We want a small folding camera quadcopter for people who have never flown one, for garden and holiday use, with the live picture on their own phone. It's sold as a set with its own remote control, and we plan on 50,000 sets a year.

It has to hover for 13 minutes on a charge and weigh under 250 g ready to fly, so that owners stay in the lightest class. With the propellers turning it may take up 400 mm each way, and it may stand 80 mm tall. Folded, it has to go into a bag pocket 180 mm long. Folding and changing the battery are done by hand without tools, and it must never fold itself in the air. The camera is full HD and is set by hand before take-off, anywhere from straight ahead to straight down. It should hold its place indoors and be easy to see at dusk. Beginners will land it badly, so count on ten times its own weight, shared by its feet. They'll also fly it into long grass with the throttle up, and a blocked propeller must not burn anything out.

The battery charges from a 5 V phone charger through a micro USB lead. The remote runs on ordinary AA cells and has to hold a phone up to 72 mm wide while both thumbs stay on the controls.

The designer's answer:

**Thirteen minutes on one small cell**

The 250 g limit and the hover time pull against each other, so I start with power. I budget 215 g flying mass. Each rotor then lifts 0.215 × 9.81 / 4 = 0.53 N. The 400 mm limit leaves room for four propellers 152 mm across, with 18,100 mm² of disc each. Ideal hover power is 0.53 N × 3.5 m/s of induced flow, or 1.9 W per rotor. With losses in blades, gears and motors I allow 28 W for the whole aircraft. One lithium polymer cell of 3.7 V and 1.8 Ah holds 6.7 Wh, which gives 14 minutes to empty.

Small direct-driven propellers would be simpler. At half the diameter the ideal power doubles, and at the same losses the cell lasts about 7 minutes. Driving the large propeller directly fails too: it needs about 7.3 mN m in hover, and a coreless 10 × 20 motor gives 0.64 mN m per ampere, so it would draw 11 A. I therefore gear it down, 9 teeth to 60, or 6.67 to 1. Hover then takes 1.9 A per motor. The motor can give 9.8 mN m at the rotor continuously (2.6 A) and 13.2 mN m at a 3.5 A limit. Full throttle, about 6,150 rpm against 4,850 in hover, needs 7.3 × (6150/4850)² = 11.7 mN m, so it is for short climbs only.

An upright motor with spur gears would need a centre distance of 0.3 × 69 / 2 = 10.35 mm, and its can would reach 15.35 mm from the rotor axis. I want a pod of 12 mm radius, so the motor lies along the arm and its pinion drives a crown wheel. The pinion is hobbed brass, reamed for a press fit on the 1 mm motor shaft. The wheel is moulded acetal and runs dry. It is pressed on a headed 2 mm stainless shaft in two bronze bushes. A collar on the shaft takes the thrust to the upper bush.

**Four arms beside one body**

I set z from canopy to belly. The arms are 90 mm from fold axis to rotor axis, and the discs together cover about 358 × 320 mm. Folded arms overlap lengthwise. At one height they would lie side by side and add a 24 mm pod to each flank. Instead, the rear arms sit 38 mm lower and fold under the front ones. The front legs sweep through the open rear arms' place, so the user folds the rear arms first.

Each fold axis lies 6.5 mm beside the arm's middle. Without that offset the folded arm's inner edge would pass the waist about 21 mm from the centreline, inside a body that is 25 mm to each side there. The offset makes left and right arms different, so there are four arm mouldings and four covers. Fixed blades would stick out of the folded package, so each blade swings on a pin in the hub and is flung out by its own pull.

**A hinge with wires through it**

Each arm ends in a hollow ring caught between the shells. A post of the belly shell enters one end, and the ring's 9 mm trunnion turns in a socket of the canopy. Motor and lamp leads pass the bore, nominally 7.2 mm, with their plugs on: the larger plug is 5.4 × 3 mm, 6.2 mm corner to corner.

A stamped spring-steel leaf snaps into a notch at each end of travel. It is 5.5 × 0.45 mm on a 25.6 mm span, about 21 N/mm. Lifted 1.1 mm at the crest it carries 23 N and about 800 MPa. I estimate a holding torque of 0.11 N m at least. The largest rotor reaction about the fold axis is 0.013 N m, so the arm should stay open in flight.

Landing governs the hinge. Ten times the weight, at 237 g with the larger cell below, is 23 N, or 5.8 N per foot if shared evenly. At a front leg, about 100 mm from the fold axis, that puts roughly 64 N on each bearing of the ring, 9 mm apart. Spread over 9 × 2.2 mm of trunnion this is 3.3 MPa, low for ABS. The aircraft stands on two front legs and two padded feet under the rear hinges.

**Stacking the body**

The battery is the largest lump, so it gets a straight channel through the body and slides out at the tail. A separate door would be one more piece to lose; here the pack's own end closes the body and carries the latch. Two blades on the main board enter its nose. The case leaves 1.2 mm over the 10.6 mm cell for swelling. The main board lies between battery and canopy with its sockets facing up. The power switch, charge lamps, optical-flow camera and video module sit behind the belly skin. The flow camera, barometer and inertial sensor hold position indoors.

A stalled motor would draw 3.7 V / 0.25 Ω = 14.8 A. Each one therefore has a current shunt. The processor holds it to 3.5 A, about 3 W in the winding, and stops all four if one stays there for 0.3 s.

That is no help if a motor's transistor fails closed, and pulling the pack would then mean reaching in beside running blades. So the main board must get a second switch, a transistor of 2 mΩ that feeds all four motors. It is to stay closed only while the processor's control loop sends it pulses. The remote's landing key will end them, and so will a processor that hangs. The switch must also open by itself when any one shunt carries 5 A for 0.1 s, and then stay open until the pack is pulled.

The camera turns on two stubs with rubber rings squeezed 20%. A ledge stops it at straight ahead and straight down. A flat flex with slack above the recess follows the tilt. The gimbal look of the bracket is styling.

**The remote**

Three AA cells give 4.5 V. To hold a phone, the lower panel pulls out as a jaw. The travel to open the pads to 80 mm is 89 mm, and the remote is only 72 mm deep, so one slide can't do it; two stages of 45 and 44 mm can. Two springs of 0.041 N/mm, stretched 83 mm on a 72 mm phone with 0.6 N wound in, press with 8 N. The two folding antennas are also styling; nothing is wired to them.

**Making and building it**

At 50,000 a year the plastic pieces are injection moulded: ABS for shells, arms and remote, PC where light passes, PP for blades that must bend in a crash. Most walls are 1.1 to 1.5 mm with about 1° of draft. The leaf is stamped and the shaft cold headed.

Each arm is filled from its open lower side and closed by a screwed cover and a pod cap. The belly shell takes its boards, camera and deck, then the arms drop over their posts, the leaves go in and the leads are plugged. The canopy closes everything with ten screws, and the propellers follow. For service the same ten screws open it, and every motor lead unplugs.

**Check against the brief**

- Under 250 g: 215 g in the budget, and nearer 221 g in my parts tally. The larger cell below and the deeper body it needs bring that to about 237 g, which passes on paper; to be weighed.
- 13 minutes: missed on paper. The sum gives 14 minutes to a fully empty cell at 215 g, and a little less at 221 g, so hardly anything is in hand. Keeping a fifth of the charge for landing leaves 11. The pack must take a 2.4 Ah cell, about 12 g heavier and 4 mm thicker, and the body and front legs must grow 4 mm with it, for about 4 g more. Hover power rises with weight to the power 1.5, from 28 W at 215 g to 32.4 W at 237 g, and the motor switch takes 0.2 W, so 8.9 Wh × 0.8 / 32.6 W gives 13.1 minutes; to be timed in a hover. The balance has to be worked out first: the cell lies behind the middle of the four rotors, and the heavier one alone moves the centre of mass about 1 mm further toward the tail.
- 400 mm open, 80 mm tall: met, about 358 × 320 and 70 mm, or 74 mm tall with the larger cell.
- 180 mm folded: met in length, about 156 mm from nose to front legs. The folded blades slant out to each side; how close to the body they can be laid is to be tested.
- No tools: met for the arms and the flight battery; the remote's cell door does have a screw. Whether your rule covers that door too is a question for you; if it does, the door's clip must hold it alone.
- No folding in the air: 0.11 N m of detent against 0.013 N m on paper; to be tested.
- Camera range: met, 90° between stops.
- Full HD, live picture: the camera module gives 1920 × 1080; the Wi-Fi link to a phone is to be tested.
- Holding place indoors, visibility at dusk: sensors and five lamps are there; to be tested.
- Hard landing: the pressure in the hinge is low on paper; arm roots and legs are to be tested.
- Blocked propeller: depends on the current limit in software and, should that fail, on the motor switch still to be added; to be tested. Nothing yet stops a motor that stays between 2.6 and 3.5 A, as in dragging grass, so the processor must time that too.
- Micro USB, AA cells, 72 mm phone: met; the pads open to 80 mm.

Some weak spots stay open. Full thrust is about 1.6 times the weight on a full cell, but I estimate only 1.3 at 3.7 V, so late climbs will be slow; the larger cell lowers these to about 1.5 and 1.2. If that leaves too little to steer with late in a flight, motors or gearing must change. The rear blade tips pass about 3 mm from the tail; how much of that the hinge's play and a bending arm use up has to be worked out. Motor brushes wear, and their life needs a test. Pulling the pack is the only disconnect worked by hand, so stopping a runaway motor safely rests on the motor switch. It has to be tested with a motor's transistor shorted, with a propeller blocked and with the processor halted.

The model that follows doesn't yet have the larger cell. It shows the main board bare, and its circuit notes lack the motor switch. Please hold its release until the cell and the switch are in, the hover has been timed and the motor switch tested.

design.py (build123d, millimetres) builds the pieces and their assembly, and ends with product, the parts list, where each made piece names the folder of its shop programs. Its other words: bodies: what moves as one, the first standing still; joins: how the copies of a body hold; joints: a tree, each at 0 in the pose drawn; stops: copies that meet at the end of a range; couples: gears, screws, belts and cables; followers: pushed along until they touch; springs: their two ends; cables: drawn only; order: each copy with the way it comes from, and how far; show: about six seconds of the product at work; bends: pressed aside as the other moves; limbs: a latch, tab or flap that bends as part of its piece; yearly: how many are made in a year; spec: the ratings, loads, sizes and flows of such a product; drives: what moves each axis; balances: it walks, flies, swims or balances. Part 1 of 4:

FILE: design.py
"""Folding camera quadcopter with its remote.

The aircraft lies on its back: z runs from the canopy to the belly, the nose is at -y, and its left side is -x.
Outlines are lists of corners (x, y, radius); symmetric ones are given for x >= 0.
"""

import math
from functools import cache

from build123d import *


# ---------------------------------------------------------------- mouldings and screws
WALL = 1.2
CANOPY_WALL = 1.3
RIB = 1.0
DRAFT = 1
PIN_DRAFT = 0.6
SHUT_OFF = 3  # where cavity and core close on each other
PLAY = 0.1
LEAD_IN = 0.3  # chamfer of pins and sockets that meet out of sight
SMALL, LARGE = 1.4, 1.7  # thread-forming screws
PILOT = {SMALL: 1.1, LARGE: 1.35}
CLEAR = {SMALL: 1.7, LARGE: 2.0}
HEAD_ROOM = {SMALL: 2.85, LARGE: 3.4}
BOSS_D = {SMALL: 3.2, LARGE: 3.6}
WELL_D = {SMALL: 4.9, LARGE: 5.5}
SHORT_SCREW, SHELL_SCREW, LEG_SCREW = 4, 6, 10

# ---------------------------------------------------------------- axes
ARM_LENGTH = 90  # fold axis to rotor axis, along the arm
ARM_OFFSET = 6.5  # fold axis beside the arm's middle
PIVOT = {"front": (26.6, -34), "rear": (27.1, 35)}
SWEEP = {"front": -29.5, "rear": 28.5}  # open arm against the cross axis
FOLD = {"front": 116, "rear": 114}
ARM_Z = {"front": 25.4, "rear": 63.8}  # outer face of the arm's cover
CAMERA_Y, CAMERA_Z = -61, 43
CAMERA_TILT, CAMERA_RANGE = 20, 90  # ahead of straight down
# arm: end, side, and the angles of hub, first and second blade as they lie
ARMS = {"Front left": ("front", -1, 280, -83, 100), "Front right": ("front", 1, 211, -103, 89),
        "Rear left": ("rear", -1, 296, -101, 91), "Rear right": ("rear", 1, 255, -81, 100)}

# ---------------------------------------------------------------- body
SEAM_FRONT, SEAM_REAR = 19.5, 48.2
SEAM_STEP = (4, 16)  # the seam climbs between these y
BELLY = 60.3
WAIST = 25
NOSE = [(0, -83.5, 70), (19.5, -80, 4), (30.5, -65, 6), (36.7, -25, 3)]
CANOPY_PLAN = [*NOSE, (WAIST, -12.5, 1), (WAIST, 51.8, 5), (0, 54.6, 120)]
SHOULDER_PLAN = [*NOSE, (21.3, -8.5, 2)]
SHOULDER_SIDE = [(-88, 21), (-54, 27.2, 150), (-32, 29.3, 100), (-4, 29.3), (-4, 0), (-88, 0)]
TAIL_PLAN = [(18, 17, 3), (36.2, 28.5, 3), (35.8, 44, 8), (27, 53.2, 8), (0, 56.2, 150)]
LUG_TOP = 42
# y, crown z, spine half width and z, knee x and z, z of the wing at x = 42
CANOPY_ROWS = [(-88, 13.4, 17.5, 14.4, 22, 15.8, 17.4), (-72, 9.0, 18.5, 11.0, 23, 13.3, 16), (-56, 5.9, 19.4, 8.5, 23.8, 11.9, 15),
               (-40, 4.0, 19.8, 7.0, 24.3, 11.3, 14.6), (-24, 3.0, 19.8, 6.2, 25.6, 12, 14.8), (-8, 2.6, 19.5, 5.9, 27.3, 14.4, 17),
               (8, 2.9, 19.1, 6.1, 28, 18, 20.5), (24, 3.9, 18.8, 7.0, 28, 22.5, 25), (40, 6.2, 18.4, 8.9, 28, 27.5, 30), (56, 10.6, 18, 12.8, 28, 32.5, 35)]
# y, half width and z at the seam, half width, z and radius at the knee, half width of the belly
HULL_ROWS = [(-62, 20.3, SEAM_FRONT, 19.8, 46, 15, 19.2), (-36, 22.2, SEAM_FRONT, 21.6, 46, 15, 19.6), (-14, WAIST, SEAM_FRONT, 24.5, 46, 15, 18.7),
             (SEAM_STEP[0], WAIST, SEAM_FRONT, 24.5, 46, 15, 18.7), (SEAM_STEP[1], 25.5, SEAM_REAR, 25.3, 50, 4, 18.7), (30, 25.5, SEAM_REAR, 25.3, 50, 4, 18.7)]
CHEEK_SIDE = [(-61, 10), (-60, 25), (-44, 31, 14), (-38.3, 50, 20), (-36.6, 62), (40, 62), (40, 10)]
RECESS_HALF, RECESS_FRONT, RECESS_FLOOR = 18, -73.5, 22
RECESS_BACK = (-38.8, -36)  # at the floor, at the belly
RECESS_R = (4, 5)
PLATE = (18.6, -7.5, 10, 62.8)  # half width, from y, to y, top
TUBE_R, TUBE_TOP, TUBE_WALL = 3.1, 65, 1.1
SIDE_TUBE_X, SIDE_TUBE_Y = 16, (-26.8, -3)
CROSS_TUBE_Y, CROSS_TUBE_HALF = -32, 13.6
TUBE_HOLE_ROWS = [(-2.2, 0.8), (-1.1, 0.55), (0, 0.55), (1.1, 0.55), (2.2, 0.8)]  # middle and width of each row, across the tube
TUBE_HOLE_L, TUBE_HOLE_PITCH, TUBE_HOLES = 1.1, 2.5, 9
TUBE_COLLAR_X, TUBE_COLLAR_R, TUBE_STAY = (-15.9, -14.6), 2.6, (2.7, 2.2)  # the stay: long and high
LOUVRE_Y, LOUVRE_PITCH, LOUVRE_SLOT = -13.3, 4.3, (4.2, 0.9)
LOUVRE_X = (-10.5, -3.5, 3.5, 10.5)
FOOT_PLAN, FOOT_TOP = [(2.9, -7.9, 2.2), (4.9, 0, 16), (2.9, 7.9, 2.2)], 68.3
FOOT_FLARE = [(-0.6, 3.1), (0.2, 2.15), (1.2, 1.5), (2.8, 0.95), (5.2, 0.45), (FOOT_TOP - BELLY, 0)]  # height over the belly, and how far the pedestal has spread there
PAD_PLAN, PAD_POCKET, PAD_T = [(2.2, -7.2, 0.8), (4.3, 0, 14), (2.2, 7.2, 0.8)], 0.6, 2.5
HORN, HORN_MOUTH = (15.6, 41), 1.9
LUG_RIBS = (-51, -32, -8)  # about the rear fold axis
FLOW_Y, LAMP_Y, BUTTON_Y = 16, 24, 32.6
LAMP_X, LAMP_WINDOW = (-7.8, -2.6, 2.6, 7.8), (4.2, 2.4)
BUTTON_R, BUTTON_SLIT, BUTTON_ROOT, BUTTON_NECK = 4.2, 0.6, 39.2, 3.4
# The tongue's neck is thinned from inside. Its pip gives the switch the whole stroke for 3.5 N, at 0.6% of strain.
BUTTON_T, BUTTON_FLARE, BUTTON_PIP_Y, BUTTON_TURN = 0.9, 8, 31.7, 2
BAY_HALF, BAY_Y = 15.95, 46.9  # the battery's notch in belly and tail
DISH_R, DISH_DEPTH = 17, 1
CATCH_Y, CATCH_Z = 43, 57.15
# x, y, z where the shells' bosses meet, and the way of the rib that ties them to the wall in canopy and belly
SHELL_SCREWS = [(17.4, -76, 19.7, (None, -55)), (29.3, -53.5, 19.7, (-10, -10)), (21.2, -12.6, 24, (0, 0)), (22, 24.9, 48.4, (0, -101)), (19.4, 49.6, 48.4, (80, 80))]
PILOTED, COLLAR_L = SHELL_SCREWS[2:4], 2.4  # collars on these wells find the canopy's bosses before the trunnions meet their sockets
TIE = 2.4  # fills the slit between a boss and its wall, which would be a fin of steel in the mould
BOSS_CORE = 15  # the canopy's bosses are cored to the skin, or as deep as a core pin stands
NOSE_STRIP_Z, NOSE_STRIP_END = 15.9, -66
NOSE_LAMP = (0, -68, 15)
LIP_Y = [(-8, 2)]

# ---------------------------------------------------------------- inside the body
DECK_FLOOR, DECK_RIM, DECK_Y, DECK_RAMP = 33.4, 47, (-20.4, 50.5), (3, 0.5)
DECK_SCREWS = [(20.3, -4), (20.3, 9)]
MAIN_BOARD, MAIN_BOARD_T, MAIN_BOARD_Z = (17, -27, 44.5), 1.0, 30  # half width, from y, to y
MAIN_SCREWS = [(14, -11), (14, 22)]
MOTOR_PLUG, LAMP_PLUG = {"front": (9.5, -24.3), "rear": (9.5, 41.5)}, {"front": (14.2, -16.8), "rear": (14.2, 34)}
VIDEO_PLUG, RIBBON_PLUG, NOSE_PLUG = (-14.2, -4.2), (14.2, 12.6), (0, -17.5)
CONTACT_Y, CONTACT_PITCH, CONTACT_Z, CONTACT_BLOCK = -23.05, 5, 42.3, (11, 5)
SWITCH_BOARD, SWITCH_BOARD_Z, THIN_BOARD = (16, 9.6, 37.5), 51.6, 0.8
SWITCH_SCREW_X = 13.1
VIDEO, VIDEO_Z, VIDEO_SCREW = (12.5, -28, -0.8), 53.6, (9.5, -3.3)
GUIDE_X, GUIDE_Y, GUIDE_RAMP = 9, [(1, 8), (41, 45.5)], (3, 1.5)
ANTENNA_D, ANTENNA_Z, ANTENNA_X = 3.6, 62.15, (-8, 18)
MOTOR_LEAD_D, LEAD_D, LAMP_LEAD_D, RIBBON_T = 1.1, 0.7, 0.5, 0.8  # the motors' leads are AWG 24
PLUG, PLUG_PITCH, SOCKET_HEIGHT = (5.4, 3, 10), 2.4, 4.3  # BT2.0 pair; upright JST SH
SWITCH_LEAD_Y, VIDEO_LEAD_Y, SOCKET_MID, LAMP_PAD = 15.8, -8.1, 1.5, (-3.7, 1.7)
TACT, TACT_BODY, TACT_HEIGHT, TACT_STROKE = 6, 3.5, 5, 0.25

# ---------------------------------------------------------------- battery
PACK_HALF, PACK_FRONT = 15.75, -19
PACK_Z = (34.8, 42.3, 48.8)  # floor, weld, top
PACK_NOSE, PACK_GATE_X = (2.5, 1.2), -10.5  # the lead-in, long and high, and the gates
PACK_WALL, PACK_EDGE, USB_X = 1.1, 1.7, 9.7
PACK_TAIL = [(PACK_HALF, 54.4, 1.6), (0, 56.1, 120)]
CELL, CELL_Y = (28.4, 62, 10.6), -9.6  # the case leaves the pouch 10% to swell in, over its tape
PACK_BOARD_Y, PACK_RIB_X, PACK_STOP_X, TAIL_TAB = (-13, -12), 5.5, 12, 54.1
LATCH_HALF, LATCH_SLIT, LATCH_Y, LATCH_RIBS = 5.3, 0.7, (47.45, 54.85), (48.2, 49.9, 51.6, 53.3)
# About 10 N on the middle of the pad bends the leg far enough to free the barb, at 17 MPa; then the pad lands on the belly's edge.
LATCH_LEG, LATCH_PAD, LATCH_BARB, LATCH_WELL = 0.9, 1.5, 0.8, (39.8, 56.5)  # the well: its front and its rim
LATCH_PIVOT, LATCH_TURN, TONGUE_Z = (54.35, 54.5), 5.5, (55.9, 57)
USB = (6.9, 1.9)  # micro USB B mouth

# ---------------------------------------------------------------- arms; origin on the rotor axis at the cover's face, x outward
ARM_HALF, ARM_DEPTH, ARM_WALL, ARM_EDGE = 6.75, 12.5, 1.1, 1.3
ROOT_Z = {"front": (-9, -2.5), "rear": (-15.3, -8.8)}
ROOT_PLAN = {"front": [(-ARM_LENGTH, ARM_HALF), (-92.5, 2), (-74, -ARM_HALF, 6)],
             "rear": [(-64, ARM_HALF, 20), (-86, 9.3), (-91.5, 1.7), (-64, -ARM_HALF, 20)]}
# the crank down to the root: a point and the direction of its crease, where it starts and ends on the top and on the cover
CRANK = {"front": ((-74, -ARM_HALF), 40, (-5.5, 0.3), (-1.4, 0.6)), "rear": ((-64, 0), 90, (0, 11.5), (0, 11.5))}
RING_R, RING_BORE, RING_RISE, ROOT_WALL, ROOT_END = 6, 7.2, 3.5, 1.8, -63.6  # the leads' plugs pass the bore
TRUNNION_D, TRUNNION_L, POST_D, POST_L, POST_BORE, JOURNAL_PLAY = 9, 2.2, 6.95, 4, 4.8, 0.15
PIVOT_HOLE = 3.3
# the leads' slots lie away from the sides that lift loads: in the ring, seen from the arm, and in the sockets of the right side
WIRE_SLOT, RING_SLOT_WAY, SOCKET_SLOT_WAY = 3.2, -30, {"front": 190, "rear": 176}
# The leaf presses the arm on each stop, pulls it home over the last degrees, and lets it go at a fingertip's push on the pod.
LEAF_L, LEAF_W, LEAF_T, LEAF_SPAN, LEAF_BACK = 27.4, 5.5, 0.45, 25.6, 6.7
LEAF_NOSE, LEAF_FLANK, LEAF_BEND_R, LEAF_TURN = 1.4, 44, 1.8, {"front": 2.5, "rear": 11}
NOTCH_APEX, NOTCH_FLANK, NOTCH_R, NOTCH_BEYOND = 4.3, 42, 2, 2.5  # each notch's middle lies beyond its stop
REST_T, REST_RAMP, LEAF_SLOT = 1.4, (1.5, 0.6), 0.8  # the slot leaves the leaf's ends room to rock
POD_R, POD_RIM, POD_TOP = 12, 0.4, -18
POD_SIDE = [(POD_R, -WALL), (11.7, -16.4, 4.5), (6.5, POD_TOP, 4)]
POD_WELL_D, POD_WELL_Z = 6.5, -12.2
EAR, EAR_D, EAR_END = (-11.2, 7.2), 5, -7.5
CAP_TOP, CAP_BOSS_D, CAP_BOSS_TOP, CAP_HOLE_Y = 2.5, 10.5, 5.2, 8.2
TAB_R, TAB_ANGLE = 15.4, 27
HUMP_HALF, HUMP_TOP, HUMP_END = 5.6, 3, -39.2
SLOTS, SLOT_Y, SLOT_W = [(-35.5, 3.4), (-28.2, 5.4), (-20.4, 5.4), (-14.7, 2.2)], 2.5, 1.7
COVER_SEAT, COVER_BOSS = 1.0, 2.1  # under the cover's face
COVER_SCREWS = {"front": [(-43.3, 0.3, 0), (-72.8, 0.3, ROOT_Z["front"][1])], "rear": [(-43.3, 0.3, 0), (-77.5, 2.1, ROOT_Z["rear"][1])]}
ROOT_RIB = {"front": (175, 14.8), "rear": (183, 8.8)}  # way and length, from the root's screw boss to the ring
STRIP_X, STRIP_L, STRIP_W, STRIP_DROP = -53.5, 17, 3.9, 3.4
LAMP_BOARD, LAMP_PEG, LAMP_PEG_D, LAMP_AT = (16, 6), 6.2, 1.2, (-54.5, -2.2, -7.5)
LEG_SCREW_AT, LEG_BOSS_TOP = (6.2, 4.75), 9
LEG_ROWS = [(-5, [(5.5, 0), (9, 5.8), (17.6, 3.7)]), (42.3, [(7.2, 0), (9, 3.2), (13.6, 2.6)])]
LEG_TIP, LEG_TIP_X, LEG_PEG_D = 2.6, 10.7, 2.6
LEG_HOLE_Z, LEG_HOLE_D, LEG_PIN_END = -WALL, 2.6, 16.9

# ---------------------------------------------------------------- rotor drive
MOTOR_D, MOTOR_L, MOTOR_FACE, MOTOR_Z = 10, 20, -13.5, -4
MOTOR_SHAFT_D, MOTOR_SHAFT_L = 1, 6
CRADLE_X = (-16.9, -32.2)
MOTOR_PAD, MOTOR_PAD_T = (12, 2.8), 1.3  # foam, squeezed 31% between cover and can
MODULE, PINION_TEETH, CROWN_TEETH, SHIFT, PRESSURE_ANGLE = 0.3, 9, 60, 0.4, 20
BACKLASH, TIP_ROOM = 0.03, 0.05  # what is left when the wheel has floated toward the pinion
PINION_L, PINION_BORE, PINION_LEAD_IN = 3.6, 0.98, 0.2  # pressed on flush with the end of the motor's shaft
CROWN_R, CROWN_RIM, CROWN_HUB_D, CROWN_HUB_Z = (8.65, 9.8), 1.2, 4.4, (-7.5, 0.35)
SHAFT_D, SHAFT_Z, SHAFT_POINT, KNURL_GRIP = 2, (-16.2, 3.8), 0.3, 0.08
SHAFT_END_D, SHAFT_STEP = 1.7, -11.5  # the end's knurl passes the bush untouched
SHAFT_COLLAR = (3.2, 0.6)  # the wheel is pressed home on it, and it takes the thrust to the pod's bush
BUSH_D, BUSH_L, BUSH_FLANGE, BUSH_BORE = 4, 3, (5, 0.5), 2.04  # miniature flanged bush 2 x 4 x 3
BUSH_SEAT_D = 3.95  # as tight as ABS bears; each bush is also captive behind the shaft's collar or the wheel's hub
CAP_BUSH_Z = 0.6
END_FLOAT, SEAT_ROOM = 0.1, 0.3  # the propeller seat is pressed on to a gauge, which sets the float; its bore leaves room beyond the shaft's end
SEAT_D, SEAT_FLATS, SEAT_Z = 5, 3.8, (-21.7, -18.6, POD_WELL_Z - END_FLOAT)

# ---------------------------------------------------------------- propeller
BLADE_PIVOT, BLADE_PIN_D = 10, 3.4
HUB_HALF, HUB_BLOCK, HUB_Z = 4.7, (5.4, 4.25, 0.5), (-18.6, -19.8, -22.8, -24)
EYE_R, EYE_T, NECK_HALF, NECK_L = 4.2, 2.7, 3.2, 5.9
BLADE_L, BLADE_TWIST = 66, (4.4, 13)  # the root twists from flat to full pitch between these
# from the neck along the trailing edge to the tip's point, and back along the swept leading edge
BLADE_PLAN = [(4.6, -2.8), (6, -3, 2.5), (17, -12.6, 19), (BLADE_L, -5.2, 0.7), (64.2, 1.9, 7), (51, 6, 70), (19, 9, 34), (6.6, 3, 5), (4.6, 2.8)]
# at the pivot and at the tip: middle of the chord, half chord before trimming, pitch, thickness, camber
BLADE_ENDS = [(-2.7, 12.6, 18, 1.6, 1.3), (-0.6, 5.8, 17, 0.9, 0.6)]
BLADE_EDGE, BLADE_ROOT_T, BLADE_LIFT = 0.7, 2.2, 0.3

# ---------------------------------------------------------------- camera; origin on its axis, z along the lens
CAMERA_HALF, DRUM_R, CAMERA_TAIL, CAMERA_FACE = 15.5, 11.2, 15.4, 11.3
CAMERA_CORNER = (1.5, 3.4)  # chamfer at each side of the tail
CAMERA_FRONT = [(-11.4, 0), (-DRUM_R, CAMERA_FACE, 10.5), (6.8, CAMERA_FACE, 3), (12.4, 6.6, 3), (15.3, 1.8, 1.6), (CAMERA_TAIL, 0)]
WINDOW, LENS_Y, LENS_D = (9.6, 8), -1.6, 5.4
BEZEL_Z, BEZEL_FACE = (4.5, 12.7), (7.1, 6)
CAMERA_SCREW, BEZEL_EAR_X = (11.9, 5.2), 11.3
STUB_D, STUB_END, CHEEK_GAP, ORING = 3.1, 13.4, 0.3, (3, 1)
GLAND_D, GLAND_X = 4.7, (14.35, 15.6)  # the camera's halves squeeze each friction ring 20% on its stub
BRACKET_HALF, BRACKET_Y, BRACKET_TOP, CHEEK_R = 17.6, (-45.2, -40.6), 45, 9
BRACKET_SCREW = (11, -43.1)
MOCK_MOTOR_R, MOCK_MOTOR_TOP = 8, 49
STOP_ANGLE, STOP_HALF, STOP_T = 20, 3.8, 1.2
# the camera's flex is 6 wide, and its stiffened 24-way tail, 12.5 wide, passes a slot in the camera's back and one in the recess
FLEX_X, FLEX_W, FLEX_T = 7, 6, 0.3
FLEX_SLOT, FLEX_SLOT_X, FLEX_SLOT_Y = (13.2, 1.8), 3.7, {"camera": 1.1, "recess": -49}
FLEX_SOCKET = (15, 4, 2)

# ---------------------------------------------------------------- remote; origin under its middle
REMOTE_AT, REMOTE_TURN = (-2, -152.5), 1.3
REMOTE_PLAN = [(0, -36.1, 300), (46, -33.9, 90), (70.3, -27.8, 5), (75.2, 2, 190), (73.2, 30.6, 4), (50.5, 36, 4), (45.8, 34.2, 4), (0, 35.9, 500)]
REMOTE_SEAM, REMOTE_FACE, REMOTE_WALL = 22, 34, 1.5
PANEL_STEP = 0.4
# the lower panel is the phone clamp's jaw: its seam runs from the side to a knee, and on round the panel
PANEL_SIDE, PANEL_KNEE, PANEL_CORNER, PANEL_GAP = (80, -24.4), (48.7, -29.6), (36, -18.6), 0.25
UPPER_PANEL = [(0, 17), (38.5, 17), (49.5, 29.6), (80, 26.3), (80, 42), (0, 42)]
GRIP_GROOVE = [(76, 5), (41, 2.5, 5), (39.5, -12, 4), (51, -28), (47, -30), (35.5, -13, 5), (37, 6.5, 8), (76, 9.5)]
SCOOP, SCOOP_R = (37, -35.2, -0.5), 7  # a fingertip hooks behind the clamp's skirt here
STICK, STICK_WELL_D, STICK_DISH, STICK_WINDOW, STICK_SWING = (51.4, -3), 34, 1.8, (10.8, 7), 22
STICK_PIVOT, DOME_R, DOME_RIM, STICK_D, STICK_L = 25.7, 11.5, 1.6, 6, 20
THUMB_R, THUMB_RIM, THUMB_DISH, THUMB_RIBS, THUMB_RIB = 8, 17.2, (4.2, 1.1), 20, (0.8, 0.45)  # the dish: radius and depth; a rib: wide and high
JOYSTICK, JOYSTICK_H, LEVER_D, LEVER_L = 13, 8, 3, 15
KEYS, KEY_D, POWER_KEY, POWER_KEY_D, KEY_PROUD = [(61.3, 20.5), (29.8, 9.9), (24.8, -5.9)], 10.4, (0, -7), 13.4, 1.3
KEY_FLANGE_Z, KEY_FLOAT = 30.4, 0.25  # the float keeps a long key off its switch
SHOULDER_LINE, SHOULDER_KEY_L, SHOULDER_PROUD = ((60.8, 33.55), -13.4), 16.8, 2
# each shoulder key rocks on two trunnions, with a switch behind each end
SHOULDER_KEY_Z, SHOULDER_KEY_BACK, ROCKER_Y, ROCKER_PIN, SHOULDER_SWITCH_X = (-1.4, 7), -2.8, -2, (1.6, 1.8), 5.2
SIDE_SWITCH, SIDE_BRACKET = (4.5, 2.6, 3.3), 1.6
REMOTE_LAMPS, REMOTE_LAMP_Y = (16.2, 21.3, 26.4, 31.5), 19.9
REMOTE_SCREWS = [(66, -18), (68, 12)]
REMOTE_BOARD_Z, REMOTE_BOARD_T = 19, 1.2
REMOTE_BOARD_PLAN = [(58, -20, 2), (62, -14, 2), (62, 14.5, 1), (68, 17.5, 1), (68, 27.6, 1), (51, 31.7, 1), (46, 30, 1)]
REMOTE_BOARD_SCREWS = [(43.5, -16), (43, 21)]
AA_D, AA_L, AA_PITCH, AA_Z = 14.3, 50.3, 17, 9.2  # IEC R6
AA_BAY, AA_CEILING = (24.5, -25.6, 29.6), 16.6  # half width, from y, to y
CONTACT_T, CONTACT_W, CONTACT_SPRING, CONTACT_BUTTON = 0.4, 11, 3.4, 0.7
DOOR, DOOR_T, DOOR_TAB, DOOR_TAB_D, DOOR_SEAT = (28.5, -26.6, 31.2), 1.3, (12.8, -29.6), 6.2, 1.5
DOOR_LUG_X, DOOR_LUG_W, DOOR_LUG_REACH, CLIP_HALF, CLIP_DEPTH, CLIP_BARB = AA_PITCH / 2, 6, 1.4, 1.8, 8.5, 0.5
CLIP_Y = (-31, -27.4)
SUPPLY_PLUG = (18, -16.5)
AERIAL_PIVOT, AERIAL_HALF, AERIAL_L, AERIAL_T = (39.4, 40.4), 4.2, 69.5, 2.8
AERIAL_PLAN = [(-4.9, -AERIAL_HALF, 3.7), (3.5, -AERIAL_HALF, 6), (24, AERIAL_HALF - AERIAL_T, 3), (AERIAL_L - 2.4, AERIAL_HALF - AERIAL_T, 1), (AERIAL_L + 0.4, AERIAL_HALF, 0.5), (-4.9, AERIAL_HALF, 3.7)]
AERIAL_RIBS, AERIAL_RIB = (4.6, 7.2, 9.8), (1.3, 0.45)  # along the root; wide and high
AERIAL_LIE, AERIAL_OPEN = (1.6, -5.7), 90  # the left one lies on the right one, and that on the shell
AERIAL_H, AERIAL_LUG, AERIAL_PIN = 10.4, (3.85, 4), (2, 10)  # the lug: radius and thickness; the pin is a grooved one, ISO 8745
AERIAL_PIN_RIDGES = (3, 2.15, 0.4)  # their number, the diameter over them at the pin's end, and their width
AERIAL_GLAND = (5.4, 0.7)  # the fork squeezes a friction ring 20% into the lug

# ---------------------------------------------------------------- phone clamp
# Two stages pull out of the lower edge, one arm to each side of the cell bay. The pads open to 80; two springs pull with 8 N on a phone 72 wide.
CLAMP_X, CLAMP_PLAY, CLAMP_TRAVEL = 32.6, 0.2, (45, 44)  # slide in the remote, legs in the slide
SLIDE_HALF, SLIDE_Y, SLIDE_Z, SLIDE_BAR, SLIDE_BRIDGE = 6.4, (-31.9, 32), (9.8, 18.8), -27.1, (-21.5, -16.5)
SLIDE_LUG, SLIDE_STOP_TOP, LEDGE_X = (1.5, 2), 14, (41, 56)
CLAMP_LEG_HALF, CLAMP_LEG_Z = SLIDE_HALF - WALL - CLAMP_PLAY, (SLIDE_Z[0] + WALL + PLAY, SLIDE_Z[1] - WALL - CLAMP_PLAY)
JAW_Y, JAW_HALF, JAW_SCREW_Y, JAW_SPIGOT, JAW_WING = -23.2, 4.6, -27.8, 0.8, (52, 69)
JAW_RIM, SKIRT_HALF, SKIRT_FOOT, SKIRT_INSET = REMOTE_SEAM + 0.15, 43.5, 4, 1.85
CLAMP_PAD, CLAMP_PAD_R, CLAMP_PAD_T, CLAMP_PAD_Z, CLAMP_PAD_X = (8, 8), 1, 1, 26.2, 20
SPRING_D, SPRING_WIRE, SPRING_COILS, SPRING_FREE, SPRING_TENSION = 4.4, 0.4, 96, 46, 0.6  # wound in, N
SPRING_PEG_D, SPRING_PEG_Y = 2.2, (-21.6, 29.2)
SPRING_Z, SPRING_FITTED = CLAMP_LEG_Z[0] + SPRING_D / 2 + 0.3, SPRING_PEG_Y[1] - SPRING_PEG_Y[0] - SPRING_PEG_D


# ================================================================ sketches and plain features
def outline(corners, inset=0.0):
    """A closed wire through corners (x, y, radius), moved inward by inset."""
    points = [Vector(c[0], c[1]) for c in corners]
    way = math.copysign(1, sum(a.cross(b).Z for a, b in zip(points, points[1:] + points[:1])))
    turns = []
    for k, corner in enumerate(corners):
        a, b = (points[k] - points[k - 1]).normalized(), (points[(k + 1) % len(points)] - points[k]).normalized()
        turn = math.atan2(a.cross(b).Z, a.dot(b))
        at = points[k] + Vector(-a.Y - b.Y, a.X + b.X) * (way * inset / (1 + a.dot(b)))
        radius = max(corner[2] - inset * math.copysign(1, turn * way), 0.2) if len(corner) > 2 and corner[2] else 0
        reach = radius * math.tan(abs(turn) / 2)
        turns.append((at - a * reach, a, at + b * reach, radius))
    edges = []
    for (start, heading, end, radius), following in zip(turns, turns[1:] + turns[:1]):
        if radius:
            edges.append(Edge.make_tangent_arc(start, heading, end))
        edges.append(Edge.make_line(end, following[0]))
    return Wire(edges)


def whole(half):
    """A symmetric outline from its half at x >= 0."""
    return [*half, *((-c[0], *c[1:]) for c in reversed(half) if c[0])]


def rect(x0, x1, y0, y1, r=0):
    return [(x0, y0, r), (x1, y0, r), (x1, y1, r), (x0, y1, r)]


def centred(x, y, w, h, r=0):
    return rect(x - w / 2, x + w / 2, y - h / 2, y + h / 2, r)


def slope(angle):
    return math.tan(math.radians(angle))


def polar(r, angle):
    return r * math.cos(math.radians(angle)), r * math.sin(math.radians(angle))


def prism(corners, z0, z1, draft=DRAFT, inset=0.0, edge=0.0, on=Plane.XY):
    """An outline drawn out from z0, where it has its size, to z1, with draft; edge rounds the rim at z1."""
    ends = [Pos(0, 0, z0) * outline(corners, inset), Pos(0, 0, z1) * outline(corners, inset + abs(z1 - z0) * slope(draft))]
    solid = Solid.make_loft(ends, ruled=True) if draft else Solid.extrude(Face(ends[0]), (0, 0, z1 - z0))
    if edge > 0:
        solid = solid.fillet(edge, [e for e in solid.edges() if all(abs(v.Z - z1) < 1e-4 for v in e.vertices())])
    return solid if on is Plane.XY else on.location * solid


def across(corners, x0=-100, x1=100, inset=0.0):
    """A side outline (y, z) drawn out along x."""
    return prism(corners, x0, x1, 0, inset, on=Plane.YZ)


def along(corners, y0=-100, y1=100, inset=0.0):
    """A cross section (x, z) drawn out along y."""
    return prism(corners, -y0, -y1, 0, inset, on=Plane.XZ)


def pin(x, y, z0, z1, d, draft=PIN_DRAFT, on=Plane.XY):
    """A round pin or hole, d across at z0 and slimmer toward z1."""
    foot = Plane((x, y, z0), z_dir=(0, 0, z1 - z0))
    solid = Solid.make_cone(d / 2, d / 2 - abs(z1 - z0) * slope(draft), abs(z1 - z0), foot) if draft else Solid.make_cylinder(d / 2, abs(z1 - z0), foot)
    return solid if on is Plane.XY else on.location * solid


def post(x, y, tip, root, d):
    """A boss, d across at its tip and stouter toward its root."""
    return pin(x, y, tip, root, d, -PIN_DRAFT)


def journal(x, y, tip, root, d):
    """A boss with a lead-in on its tip."""
    full = tip + math.copysign(LEAD_IN, root - tip)
    return pin(x, y, full, tip, d, 45) + post(x, y, full, root, d)


def socket(x, y, mouth, floor, d):
    """A hole with a lead-in at its mouth."""
    full = mouth + math.copysign(LEAD_IN, floor - mouth)
    return pin(x, y, mouth, full, d + 2 * LEAD_IN, 45) + pin(x, y, full, floor, d)


def rib(x, y, angle, length, tip, root, t=RIB):
    """A rib that runs from x, y at an angle, t thick at its tip."""
    return Pos(x, y) * Rot(0, 0, angle) * prism(rect(0, length, -t / 2, t / 2), tip, root, -PIN_DRAFT)


def turned(half, inset=0.0):
    """A round body from its outline (r, z), which begins and ends off the axis."""
    section = Face(outline(whole(half), inset)) & Face(outline(rect(0, 200, -200, 200)))
    return Solid.revolve(Plane.XZ * section.faces()[0], 360, Axis.Z)


def sector(section, start, angle):
    """Part of a ring, from its section (r, z)."""
    return Rot(0, 0, start) * Solid.revolve(Plane.XZ * Face(outline(section)), angle, Axis.Z)


def lead_in(y, z, long, high, inset=0.0):
    """The wedge that a chamfer takes off an edge along x; long and high run from the edge into the piece."""
    return across([(y - long, z + 2 * high), (y + 2 * long, z - high), (y - long, z - high)], inset=-inset)


def pair(*solids):
    """Each feature and its twin on the other side."""
    return [twin for solid in solids for twin in (solid, solid.mirror(Plane.YZ))]


def united(first, *others):
    return first + others


def sides(places):
    return [(side * p[0], *p[1:]) for p in places for side in (-1, 1)]


def pilot(x, y, mouth, way, size, depth):
    """The hole that a screw forms its thread in."""
    return pin(x, y, mouth, mouth + way * depth, PILOT[size], 0)


def screw_well(x, y, seat, outside, size):
    """A screw's head room from its seat to the outside, and its clearance hole through the floor."""
    way = math.copysign(1, outside - seat)
    return [post(x, y, seat, outside, HEAD_ROOM[size]), pin(x, y, seat, seat - way * 2 * WALL, CLEAR[size], 0)]


def screw(size, length):
    """Pan-head screw for plastics with a cross recess."""
    head, high = 0.95 * size, 0.83 * size
    with BuildPart() as part:
        with BuildSketch(Plane.XZ):
            Polygon((0, -length), (0.15, -length), (size / 2, 0.8 * size - length), (size / 2, 0), (head, 0), (head, 0.55 * high), (0.68 * head, high), (0, high), align=None)
        revolve(axis=Axis.Z)
        with BuildSketch(Plane.XY.offset(high)):
            Rectangle(1.1 * size, 0.25 * size)
            Rectangle(0.25 * size, 1.1 * size)
        extrude(amount=-0.55 * high, mode=Mode.SUBTRACT)
    return part.part


# ================================================================ where the arms lie
def arm_place(name):
    """An arm's frame: origin on the rotor axis, x outward along the arm."""
    end, side = ARMS[name][:2]
    heading = SWEEP[end] if side > 0 else 180 - SWEEP[end]
    return Location((side * PIVOT[end][0], PIVOT[end][1], ARM_Z[end]), (0, 0, heading)) * Pos(ARM_LENGTH, -arm_hand(name) * ARM_OFFSET)


def arm_hand(name):
    """1 if the fold axis lies at +y of the arm's middle."""
    end, side = ARMS[name][:2]
    return side if end == "front" else -side


def at_hinge(end, solid):
    """A feature drawn about the fold axis, as for the front right arm, put in its place on the right side."""
    solid = solid if end == "front" else solid.mirror(Plane.XZ)
    return Location((*PIVOT[end], 0), (0, 0, SWEEP[end])) * solid


def root_z(end):
    return [ARM_Z[end] + z for z in ROOT_Z[end]]


def detent_angle(end):
    """Where the leaf's nose lies, seen from the open arm."""
    return 180 + abs(SWEEP[end]) + LEAF_TURN[end]


def leaf_z(end):
    """The leaf's edge toward the canopy."""
    return root_z(end)[0] + 2 * PLAY


def hinge_slot(end, z0, z1):
    """The opening that the root sweeps; its two ends are the arm's stops."""
    corners = [Vector(c[0] + ARM_LENGTH, c[1] - ARM_OFFSET) for c in ROOT_PLAN[end]]
    opened = [corners[-2], corners[-2] + (corners[-1] - corners[-2]) * 1.2]
    edge = [Vector(26, ARM_HALF - ARM_OFFSET), corners[0]] if end == "front" else corners[:2]
    folded = [p.rotate(Axis.Z, FOLD[end]) for p in edge]
    return at_hinge(end, prism([(p.X, p.Y) for p in (*opened, Vector(34, 0), Vector(*polar(34, 70)), *folded)], z0, z1, -PIN_DRAFT))


def leaf_seats(end):
    """A slotted block on a wall for each end of the detent leaf, which lies along y at -x of the fold axis; a ramp leads it onto the rest at the slot's back."""
    mouth, back, rest, stop = leaf_z(end), -LEAF_BACK - REST_T, LEAF_SPAN / 2, LEAF_L / 2 + PLAY
    (long, deep), front, seats = REST_RAMP, LEAF_SLOT - LEAF_BACK, []
    for way, reach, keeper in ((-1, -4, RIB), (1, 0.2, RIB if end == "front" else TIE)):
        corners = [(back, rest), (front + keeper, rest), (front + keeper, stop), (reach, stop), (reach, stop + WALL), (back, stop + WALL)]
        seats.append(prism([(x, way * y) for x, y in corners], mouth, TUBE_TOP, -PIN_DRAFT))
    floor = mouth + LEAF_W + PLAY
    slot = along([(-LEAF_BACK - deep, mouth), (front + PLAY, mouth), (front, floor), (-LEAF_BACK, floor), (-LEAF_BACK, mouth + long)], -stop, stop)
    return [at_hinge(end, Rot(0, 0, detent_angle(end) - 180) * (seat - slot)) for seat in seats]


def lamp_posts(floor, top):
    """Two posts that a lamp board is glued on; their pegs locate it."""
    return [post(x, 0, top, floor, 2.6) + pin(x, 0, top, top + THIN_BOARD + 0.5, LAMP_PEG_D - PLAY, 0) for x in (-LAMP_PEG, LAMP_PEG)]


# ================================================================ body
def over_seam():
    """All that lies on the canopy's side of the seam."""
    return across([(-150, SEAM_FRONT), (SEAM_STEP[0], SEAM_FRONT), (SEAM_STEP[1], SEAM_REAR), (150, SEAM_REAR), (150, -50), (-150, -50)])


def canopy_roof(inset):
    """The crowned spine with a wing to each side."""
    sections = []
    for y, crown, spine_x, spine_z, knee_x, knee_z, wing in CANOPY_ROWS:
        half = [(0, crown, 0.75 * spine_x ** 2 / (spine_z - crown)), (spine_x, spine_z, 5), (knee_x, knee_z, 2), (42, wing), (42, 70)]
        sections.append(Plane.XZ.offset(-y) * outline(whole(half), inset))
    return Solid.make_loft(sections)


def canopy_sides(inset):
    return prism(whole(CANOPY_PLAN), 54, 0, inset=inset - (54 - SEAM_FRONT) * slope(DRAFT))


@cache
def canopy_body(inset=0.0):
    """The top shell's skin; with inset, the room inside it."""
    lugs = prism(whole(TAIL_PLAN), SEAM_REAR + 2, LUG_TOP + inset, 3, inset - 2 * slope(3), edge=2 - inset)
    return (canopy_roof(inset) & canopy_sides(inset)) + lugs


def nose_strip_band(outer, inner, z0, z1, end):
    """A band that follows the nose between two insets."""
    band = prism(whole(CANOPY_PLAN), z1, z0, inset=outer) - prism(whole(CANOPY_PLAN), z1 + 1, z0 - 1, -DRAFT, inner - slope(DRAFT))
    return band & prism(rect(-40, 40, -90, end), z1 + 1, z0 - 1, 0)


def trunnion_socket(end):
    """Seat of the arm's trunnion. The leads leave it between two ribs, which also keep the detent leaf in."""
    rim, way = root_z(end)[0] - PLAY, SOCKET_SLOT_WAY[end]
    ribs = rib(*PIVOT[end], way, LEAF_BACK + 1.2, rim, 4, WIRE_SLOT + 2 * WALL)
    slot = Location((*PIVOT[end], 0), (0, 0, way)) * prism(centred(RING_R, 0, 2 * RING_R, WIRE_SLOT), rim, 4, PIN_DRAFT)
    return (post(*PIVOT[end], rim, 4, TRUNNION_D + JOURNAL_PLAY + 2 * WALL) + ribs).cut(socket(*PIVOT[end], rim, 4, TRUNNION_D + JOURNAL_PLAY), slot)


def canopy_notches():
    """For the front arms, the nose strip and the battery."""
    return [*pair(hinge_slot("front", root_z("front")[0] - 2 * PLAY, SEAM_FRONT + 1)), prism(rect(-40, 40, -110, NOSE_STRIP_END), NOSE_STRIP_Z, SEAM_FRONT + 1, -SHUT_OFF),
            prism(rect(-BAY_HALF, BAY_HALF, BAY_Y, 60), PACK_Z[0] - 0.3, SEAM_REAR + 1, -SHUT_OFF)]


def make_top_shell():
    inside = [trunnion_socket(end) for end in PIVOT]
    inside += [Pos(*polar(TRUNNION_D / 2 + 0.7, way)) * rib(*PIVOT["rear"], way, 8, SEAM_REAR, LUG_TOP) for way in LUG_RIBS]
    for x, y, meet, (tie, _) in SHELL_SCREWS:
        inside.append(post(x, y, meet, 4, BOSS_D[LARGE]))
        if tie is not None:
            inside.append(rib(x, y, tie, 4.4 - 1.2 * (y > 0), min(meet, SEAM_FRONT if y < 0 else LUG_TOP + WALL) - 0.2, 4, TIE))
    lamp = [Pos(*NOSE_LAMP[:2]) * p for p in lamp_posts(6, NOSE_LAMP[2])]
    lips = [prism(rect(WAIST - WALL - 1.1, WAIST - WALL - PLAY, *ys), SEAM_FRONT + 1.5, 6, -PIN_DRAFT) + prism(rect(WAIST - 2, WAIST - 0.6, *ys), SEAM_FRONT, 6, -PIN_DRAFT) for ys in LIP_Y]
    with BuildPart() as part:
        add(canopy_body() & over_seam())
        add(canopy_body(CANOPY_WALL), mode=Mode.SUBTRACT)
        add(canopy_notches(), mode=Mode.SUBTRACT)
        add(united(*pair(*inside, *lips), *lamp) & canopy_body(CANOPY_WALL - WALL / 2))
        add([pin(x, y, meet, meet - BOSS_CORE, PILOT[LARGE] + 0.08) & canopy_body(RIB) for x, y, meet, _ in sides(SHELL_SCREWS)], mode=Mode.SUBTRACT)
    return part.part


def make_nose_strip():
    with BuildPart() as part:
        add(nose_strip_band(0, WALL, NOSE_STRIP_Z + 0.05, SEAM_FRONT - 0.05, NOSE_STRIP_END - PLAY))
        # a key that lies behind the rims of both shells
        add(prism(rect(-7, 7, -81.5, -79.4), SEAM_FRONT - 0.05, NOSE_STRIP_Z + 0.05, 0))
        add(prism(rect(-7, 7, -80.5, -79.4), SEAM_FRONT + 0.7, NOSE_STRIP_Z - 0.8, 0))
    return part.part


def hull(inset):
    sections = []
    for y, half, seam, knee_half, knee, radius, belly in HULL_ROWS:
        skirt = half + 3 * (half - knee_half) / (knee - seam)
        sections.append(Plane.XZ.offset(-y) * outline(whole([(skirt, seam - 3), (knee_half, knee, radius), (belly, BELLY, 2.5)]), inset))
    return Solid.make_loft(sections, ruled=True)


def recess(grown):
    """The camera's pocket in the nose; it widens toward the belly."""
    top = BELLY + 6
    lean = (top - RECESS_FLOOR) / (BELLY - RECESS_FLOOR)
    wider = (top - RECESS_FLOOR) * slope(PIN_DRAFT)
    plan = lambda back: whole([(RECESS_HALF, RECESS_FRONT, RECESS_R[0]), (RECESS_HALF, back, RECESS_R[1])])
    floor, mouth = plan(RECESS_BACK[0]), plan(RECESS_BACK[0] + (RECESS_BACK[1] - RECESS_BACK[0]) * lean - wider)
    return Solid.make_loft([Pos(0, 0, RECESS_FLOOR - grown) * outline(floor, -grown), Pos(0, 0, top) * outline(mouth, -grown - wider)], ruled=True)


def tube(inset, y0, y1):
    """A half tube along y, standing on the belly."""
    section = whole([(TUBE_R + 0.15, BELLY - 4), (TUBE_R, TUBE_TOP, TUBE_R - 0.1)])
    return along(section, inset=inset) & prism(rect(-5, 5, y0, y1), BELLY - 4, TUBE_TOP + 1, 2)


def tubes(inset):
    """Two along the belly and one across; the room in them runs out through their mouths."""
    thin, mouth = inset * TUBE_WALL / WALL, 0.15 if inset == WALL else -inset
    return [*pair(Pos(SIDE_TUBE_X, 0) * tube(thin, SIDE_TUBE_Y[0] - mouth, SIDE_TUBE_Y[1] - inset)), Pos(0, CROSS_TUBE_Y) * Rot(0, 0, 90) * tube(thin, -CROSS_TUBE_HALF - mouth, CROSS_TUBE_HALF + mouth)]


@cache
def belly_body(inset=0.0):
    """The belly shell's skin; with inset, the room inside it."""
    shoulders = prism(whole(SHOULDER_PLAN), SEAM_FRONT - 3, 32, 4, inset - 3 * slope(4)) & across(SHOULDER_SIDE, inset=inset)
    if not inset:
        shoulders = shoulders.solids()[0]
        shoulders = shoulders.fillet(1, [e for e in shoulders.edges() if min(v.Z for v in e.vertices()) > SEAM_FRONT + 1 and sum(e in f.edges() for f in shoulders.faces() if f.normal_at().Z > 0.9) == 1])
    tub = hull(inset) & (across([(RECESS_BACK[0] - 0.9, 10), (RECESS_BACK[1] + 0.5, 67), (40, 67), (40, 10)], inset=inset + 0.1) if inset else across(CHEEK_SIDE))
    tail = prism(whole(TAIL_PLAN), SEAM_REAR - 2, BELLY - inset, 3, inset - 2 * slope(3), edge=1.6 - inset)
    plate = prism(rect(-PLATE[0], PLATE[0], PLATE[1], PLATE[2], 2), BELLY - 2.3, PLATE[3] - inset, 12, inset, edge=0.7 * (not inset))
    dish = Pos(0, BAY_Y, BELLY + DISH_R - DISH_DEPTH) * Rot(0, 90, 90) * Solid.make_sphere(DISH_R + inset)
    return tub.fuse(shoulders, tail, plate, *tubes(inset)).cut(recess(inset), dish)


def foot():
    """The pedestal of a rear pad flares into the belly, and runs out into the tail's side."""
    sections = [Pos(*PIVOT["rear"], BELLY + high) * outline(whole(FOOT_PLAN), -spread) for high, spread in FOOT_FLARE]
    return Solid.make_loft(sections) & prism(whole(TAIL_PLAN), SEAM_REAR, FOOT_TOP + 1, 3, 0.6)


def foot_pockets():
    x, y = PIVOT["rear"]
    return pair(*(prism(rect(x - 3.2, x + 3.2, *sorted((y + way * 4.3, y + way * 8.2)), 1.2), BELLY - 2, FOOT_TOP - PAD_POCKET - WALL, 5) for way in (-1, 1)))


def keyhole(more, end, flare):
    """The power button's outline through the belly, grown by more; it widens inward by flare."""
    outer, inner = BELLY, BELLY - 2 * WALL
    return pin(0, BUTTON_Y, outer, inner, 2 * (BUTTON_R + more), -flare) + prism(rect(-BUTTON_NECK - more, BUTTON_NECK + more, BUTTON_Y, end), outer, inner, -flare)


def button_slit():
    """A U that frees the power button as a tongue of the shell, and the hollow under the tongue's neck."""
    slit = keyhole(BUTTON_SLIT, BUTTON_ROOT, BUTTON_FLARE) - keyhole(0, BUTTON_ROOT + 2, -BUTTON_FLARE)
    return [slit, prism(rect(-BUTTON_NECK - 0.3, BUTTON_NECK + 0.3, BUTTON_Y + 1, BUTTON_ROOT + 0.4), BELLY - BUTTON_T, BELLY - WALL - PLAY, 0)]

def belly_fittings():
    """Posts, bosses and ribs inside the belly shell."""
    fittings = []
    for end, root in (("front", 31), ("rear", BELLY)):
        (x, y), thrust = PIVOT[end], root_z(end)[1] + RING_RISE + PLAY
        fittings += [journal(x, y, thrust - POST_L, root, POST_D), rib(x - LEAF_BACK, y, 0, 2 * LEAF_BACK + 2, thrust, BELLY), *leaf_seats(end)]
    for screw_place in SHELL_SCREWS:
        x, y, meet, (_, tie) = screw_place
        root = BELLY if y > -20 else 30
        fittings += [post(x, y, meet - COLLAR_L * (screw_place in PILOTED), root, WELL_D[LARGE]), rib(x, y, tie, 3.8 + 0.6 * (y < 0), meet + 0.3, root, TIE)]
    x, y, meet, _ = PILOTED[0]
    fittings.append(rib(x, y, -108, 7.6, meet + 0.2, TUBE_TOP))  # backs the front leaf's end wall
    for x, y in DECK_SCREWS:
        fittings += [post(x, y, DECK_RIM, BELLY, BOSS_D[SMALL]), rib(x, y, 0, 5, DECK_RIM + 0.3, BELLY)]
    fittings += [post(SWITCH_SCREW_X, LAMP_Y, SWITCH_BOARD_Z + THIN_BOARD, BELLY, BOSS_D[SMALL]), post(*VIDEO_SCREW, VIDEO_Z + THIN_BOARD, PLATE[3], BOSS_D[SMALL])]
    fittings += [rib(GUIDE_X, y0, 90, y1 - y0, PACK_Z[2] + 0.2, PLATE[3]) - lead_in(y1, PACK_Z[2] + 0.2, -GUIDE_RAMP[0], GUIDE_RAMP[1]) for y0, y1 in GUIDE_Y]
    pip = post(0, BUTTON_PIP_Y, SWITCH_BOARD_Z + THIN_BOARD + TACT_HEIGHT, BELLY, 1.6)
    return [*pair(*fittings), pip, prism(rect(-4.5, 4.5, CATCH_Y, CATCH_Y + 1), CATCH_Z, BELLY, 0)]


def tube_holes():
    # five rows wrap each tube; they lie along the pull, not square to the skin
    field = [prism(centred(x, (k - (TUBE_HOLES - 1) / 2) * TUBE_HOLE_PITCH, w, TUBE_HOLE_L), TUBE_TOP - TUBE_R + 0.2, TUBE_TOP + 1, 0) for x, w in TUBE_HOLE_ROWS for k in range(TUBE_HOLES)]
    places = [Pos(x, sum(SIDE_TUBE_Y) / 2 - 0.2) for x in (-SIDE_TUBE_X, SIDE_TUBE_X)] + [Pos(0, CROSS_TUBE_Y) * Rot(0, 0, 90)]
    return [place * hole for place in places for hole in field]


def tube_ends():
    """The collar that closes the cross tube opposite the antenna, and a stay ahead of each side tube."""
    (outer, inner), (long, high), axis = TUBE_COLLAR_X, TUBE_STAY, TUBE_TOP - TUBE_R
    arch = whole([(TUBE_COLLAR_R + 0.15, BELLY - 0.5), (TUBE_COLLAR_R, axis + TUBE_COLLAR_R, TUBE_COLLAR_R - 0.1)])
    collar = Pos(0, CROSS_TUBE_Y) * across(arch) & prism(rect(outer, inner, -40, -20), BELLY - 0.6, TUBE_TOP, 2)
    stay = rib(SIDE_TUBE_X - 0.7, SIDE_TUBE_Y[0] - 0.4, -90, long, BELLY + high, BELLY - 0.5)
    return [collar, *pair(stay)]


def belly_slots():
    """For the four arms and the battery."""
    return pair(*(hinge_slot(end, root_z(end)[1] + 3 * PLAY, SEAM_FRONT - 1) for end in PIVOT)) + [prism(rect(-BAY_HALF, BAY_HALF, BAY_Y, 62, 2.4), BELLY + 1, SEAM_REAR - 1, -PIN_DRAFT)]


def flex_slot(where, inner, outer):
    return prism(centred(FLEX_SLOT_X, FLEX_SLOT_Y[where], *FLEX_SLOT, 0.4), inner, outer, -SHUT_OFF)


def make_belly_shell():
    foot_x, foot_y = PIVOT["rear"]
    louvres = [LOUVRE_Y - k * LOUVRE_PITCH for k in range(4)]
    ridge = whole([(0.9, BELLY - 0.3), (0.4, BELLY + 1.1, 0.35)])
    with BuildPart() as part:
        add(belly_body() - over_seam())
        add(belly_body(WALL), mode=Mode.SUBTRACT)
        add(belly_slots(), mode=Mode.SUBTRACT)
        add(united(*belly_fittings()) & belly_body(WALL / 2))
        # feet, tube ends, button, louvre ridges, mock horns and lens ring
        add([*pair(foot()), *tube_ends(), pin(0, BUTTON_Y, BELLY - 0.1, BELLY + 0.6, 6.8, 20)])
        add([Pos(0, y + 1.5) * Rot(0, 0, 90) * along(ridge, -13.6, 13.6) for y in (LOUVRE_Y + 3.6, *louvres)])
        add(pair(Pos(*HORN) * along(whole([(1.6, BELLY - 0.3), (1.5, BELLY + 1.9, 1.4)]), -2.3, 2.3)))
        add(pin(0, FLOW_Y, BELLY - 0.3, BELLY + 0.7, 8.4, 15))
        # openings
        add([*button_slit(), *foot_pockets()], mode=Mode.SUBTRACT)
        add(pair(Pos(foot_x, foot_y) * prism(whole(PAD_PLAN), FOOT_TOP - PAD_POCKET, FOOT_TOP + 1, 0, 0.03)), mode=Mode.SUBTRACT)
        add([prism(centred(x, y, *LOUVRE_SLOT, 0.4), BELLY - 2, BELLY + 1, 0) for x in LOUVRE_X for y in louvres] + tube_holes(), mode=Mode.SUBTRACT)
        add([prism(centred(x, LAMP_Y, *LAMP_WINDOW, 0.3), BELLY - 2, BELLY + 1, 0) for x in LAMP_X], mode=Mode.SUBTRACT)
        add([pin(0, FLOW_Y, BELLY - 2, BELLY + 1, 3.6, 0), pin(0, FLOW_Y, BELLY + 0.8, BELLY - 0.1, 6.8, 59)], mode=Mode.SUBTRACT)
        add(pair(pin(SWITCH_SCREW_X, LAMP_Y, BELLY + 0.1, BELLY - 0.35, 3.4, 62), *(prism(centred(HORN[0] + dx, HORN[1] + 0.4, 0.6, 1.4), BELLY + 1.1, BELLY + 3, 0) for dx in (-0.55, 0.55))), mode=Mode.SUBTRACT)
        add(pair(post(HORN[0], HORN[1] - 2, BELLY + 0.1, BELLY + 3, HORN_MOUTH)), mode=Mode.SUBTRACT)  # the horn's mouth opens along the pull
        add(prism(rect(-5.4, 5.4, -5.5, 6), PLATE[3] - 0.2, PLATE[3] + 1, 0), mode=Mode.SUBTRACT)
        # holes
        holes = [hole for x, y, meet, _ in SHELL_SCREWS for hole in screw_well(x, y, meet + WALL, BELLY + (2 if y > 0 else 0.1) if y > -20 else 30, LARGE)]
        holes += [socket(x, y, meet - COLLAR_L, meet, BOSS_D[LARGE] + 2 * PLAY) for x, y, meet, _ in PILOTED]
        holes += [pin(*PIVOT["front"], 22, 31, POST_BORE) & belly_body(WALL), pin(*PIVOT["front"], 26, 31, PIVOT_HOLE, 0), pin(foot_x, foot_y, 54, FOOT_TOP - PAD_POCKET - WALL, POST_BORE)]
        holes += [pin(PIVOT["front"][0], PIVOT["front"][1] + dy, 31, 26, 1.4, SHUT_OFF) for dy in (-4.6, 4.6)]
        holes += [pilot(x, y, z, 1, SMALL, 4) for x, y, z in (*((*p, DECK_RIM) for p in DECK_SCREWS), (SWITCH_SCREW_X, LAMP_Y, SWITCH_BOARD_Z + THIN_BOARD), (*VIDEO_SCREW, VIDEO_Z + THIN_BOARD))]
        holes += [pin(*BRACKET_SCREW, RECESS_FLOOR - 2, RECESS_FLOOR + 1, CLEAR[SMALL], 0)]
        add([*pair(*holes), flex_slot("recess", RECESS_FLOOR - WALL - PLAY, RECESS_FLOOR + 1)], mode=Mode.SUBTRACT)
    return part.part


def make_foot_pad():
    with BuildPart() as part:
        extrude(Face(outline(whole(PAD_PLAN))), amount=PAD_T, dir=(0, 0, 1))
    return part.part


def make_light_guide():
    """Four keys on a bar whose legs stand on the switch board."""
    board, ceiling = SWITCH_BOARD_Z + THIN_BOARD, BELLY - WALL
    with BuildPart() as part:
        add(prism(centred(0, LAMP_Y, 22.2, 3.8, 0.5), ceiling - 1.1, ceiling, 0))
        add([prism(centred(x, LAMP_Y, *LAMP_WINDOW, 0.3), ceiling, BELLY - PLAY, 0, 0.08) for x in LAMP_X])
        add(pair(prism(centred(10.4, LAMP_Y, 1.3, 3), ceiling - 1.1, board + 0.05)))
    return part.part


def deck_channel(inset):
    """The battery's channel, open at its leaning tail; with inset, the room in it."""
    half, (front, tail), high = PACK_HALF + 0.15 + WALL, DECK_Y, DECK_RIM - DECK_FLOOR
    trough = prism(rect(-half, half, front, tail + 6, 2.2), DECK_RIM + inset, DECK_FLOOR + inset, PIN_DRAFT, inset - high * slope(PIN_DRAFT), edge=1.8 - inset)
    return trough & across([(2 * front, DECK_FLOOR), (tail, DECK_FLOOR), (tail + 2 * high * slope(SHUT_OFF), DECK_RIM + high), (2 * front, DECK_RIM + high)])


def block_sleeve(more):
    """The sleeve that takes the pack's push and pull off the contact block's pins; without more, the room in it."""
    w, deep = (size + 2 * more + PLAY for size in CONTACT_BLOCK)
    return prism(centred(0, CONTACT_Y, w, deep, more), DECK_FLOOR, DECK_RIM, -PIN_DRAFT)


def deck_notches():
    """For the contact blades, and for the stubs of the gates on the pack's nose."""
    return [prism(centred(x, DECK_Y[0], w, 4), CONTACT_Z - below, DECK_RIM + 1, -SHUT_OFF) for x, w, below in ((0, CONTACT_PITCH + 2.4, 3), (PACK_GATE_X, 3.4, 1.6))]


def deck_ramp():
    """Leads a drooping pack from the canopy's sill onto the floor."""
    long, high = DECK_RAMP
    return lead_in(DECK_Y[1], DECK_FLOOR + WALL, -long, -high) & prism(centred(0, DECK_Y[1], 2 * PACK_HALF + 0.3, 20), DECK_FLOOR, DECK_RIM, 0)


def make_battery_deck():
    with BuildPart() as part:
        add([deck_channel(0), block_sleeve(WALL)])
        add(pair(*(prism(rect(PACK_HALF + 0.8, x + 2.2, y - 2.6, y + 2.6, 0.6), DECK_RIM, DECK_RIM - WALL, 0) for x, y in DECK_SCREWS)))
        add([post(x, y, MAIN_BOARD_Z, DECK_FLOOR + 0.4, BOSS_D[SMALL]) for x, y in sides(MAIN_SCREWS)])
        add(deck_channel(WALL), mode=Mode.SUBTRACT)
        add([block_sleeve(0), *deck_notches(), deck_ramp()], mode=Mode.SUBTRACT)
        add([prism(centred(0, y, 18, 16, 3), DECK_FLOOR - 1, DECK_FLOOR + 2, 0) for y in (-6, 14, 34)], mode=Mode.SUBTRACT)
        add([pin(x, y, DECK_RIM - 2, DECK_RIM + 1, CLEAR[SMALL], 0) for x, y in sides(DECK_SCREWS)], mode=Mode.SUBTRACT)
        add([pilot(x, y, MAIN_BOARD_Z, 1, SMALL, 3.55) for x, y in sides(MAIN_SCREWS)], mode=Mode.SUBTRACT)
    return part.part


def leaf_bends():
    """Along the leaf, how far from its middle the nose's flank meets the legs, were the bends sharp; and the sharp nose's height."""
    apex = LEAF_NOSE + (LEAF_BEND_R + LEAF_T / 2) * (1 / math.cos(math.radians(LEAF_FLANK)) - 1)
    return apex / slope(LEAF_FLANK), apex


def make_detent_leaf():
    """Drawn free, its back at x = 0; its nose reaches 0.5 into the flank of the arm's notch."""
    (foot, apex), mid = leaf_bends(), LEAF_T / 2
    with BuildPart() as part:
        with BuildSketch():
            with BuildLine():
                FilletPolyline((mid, -LEAF_L / 2), (mid, -foot), (mid + apex, 0), (mid, foot), (mid, LEAF_L / 2), radius=LEAF_BEND_R + mid)
            trace(line_width=LEAF_T)
        extrude(amount=LEAF_W / 2, both=True)
    return part.part


def bare_board(corners, t, holes, d):
    with BuildPart() as part:
        extrude(Face(outline(corners)), amount=t, dir=(0, 0, 1))
        with Locations(*holes):
            Hole(d / 2)
    return part.part


def make_main_board():
    return bare_board(rect(-MAIN_BOARD[0], MAIN_BOARD[0], *MAIN_BOARD[1:], 2), MAIN_BOARD_T, sides(MAIN_SCREWS), CLEAR[SMALL])


def make_switch_board():
    return bare_board(rect(-SWITCH_BOARD[0], SWITCH_BOARD[0], *SWITCH_BOARD[1:], 2), THIN_BOARD, sides([(SWITCH_SCREW_X, LAMP_Y)]), CLEAR[SMALL])


def make_lamp_board():
    return bare_board(centred(0, 0, *LAMP_BOARD, 1), THIN_BOARD, sides([(LAMP_PEG, 0)]), LAMP_PEG_D)


# ================================================================ arms
FOLD_AXIS = (-ARM_LENGTH, ARM_OFFSET)


def arm_plan(end):
    return [(-4, -ARM_HALF), (-4, ARM_HALF), *ROOT_PLAN[end]]
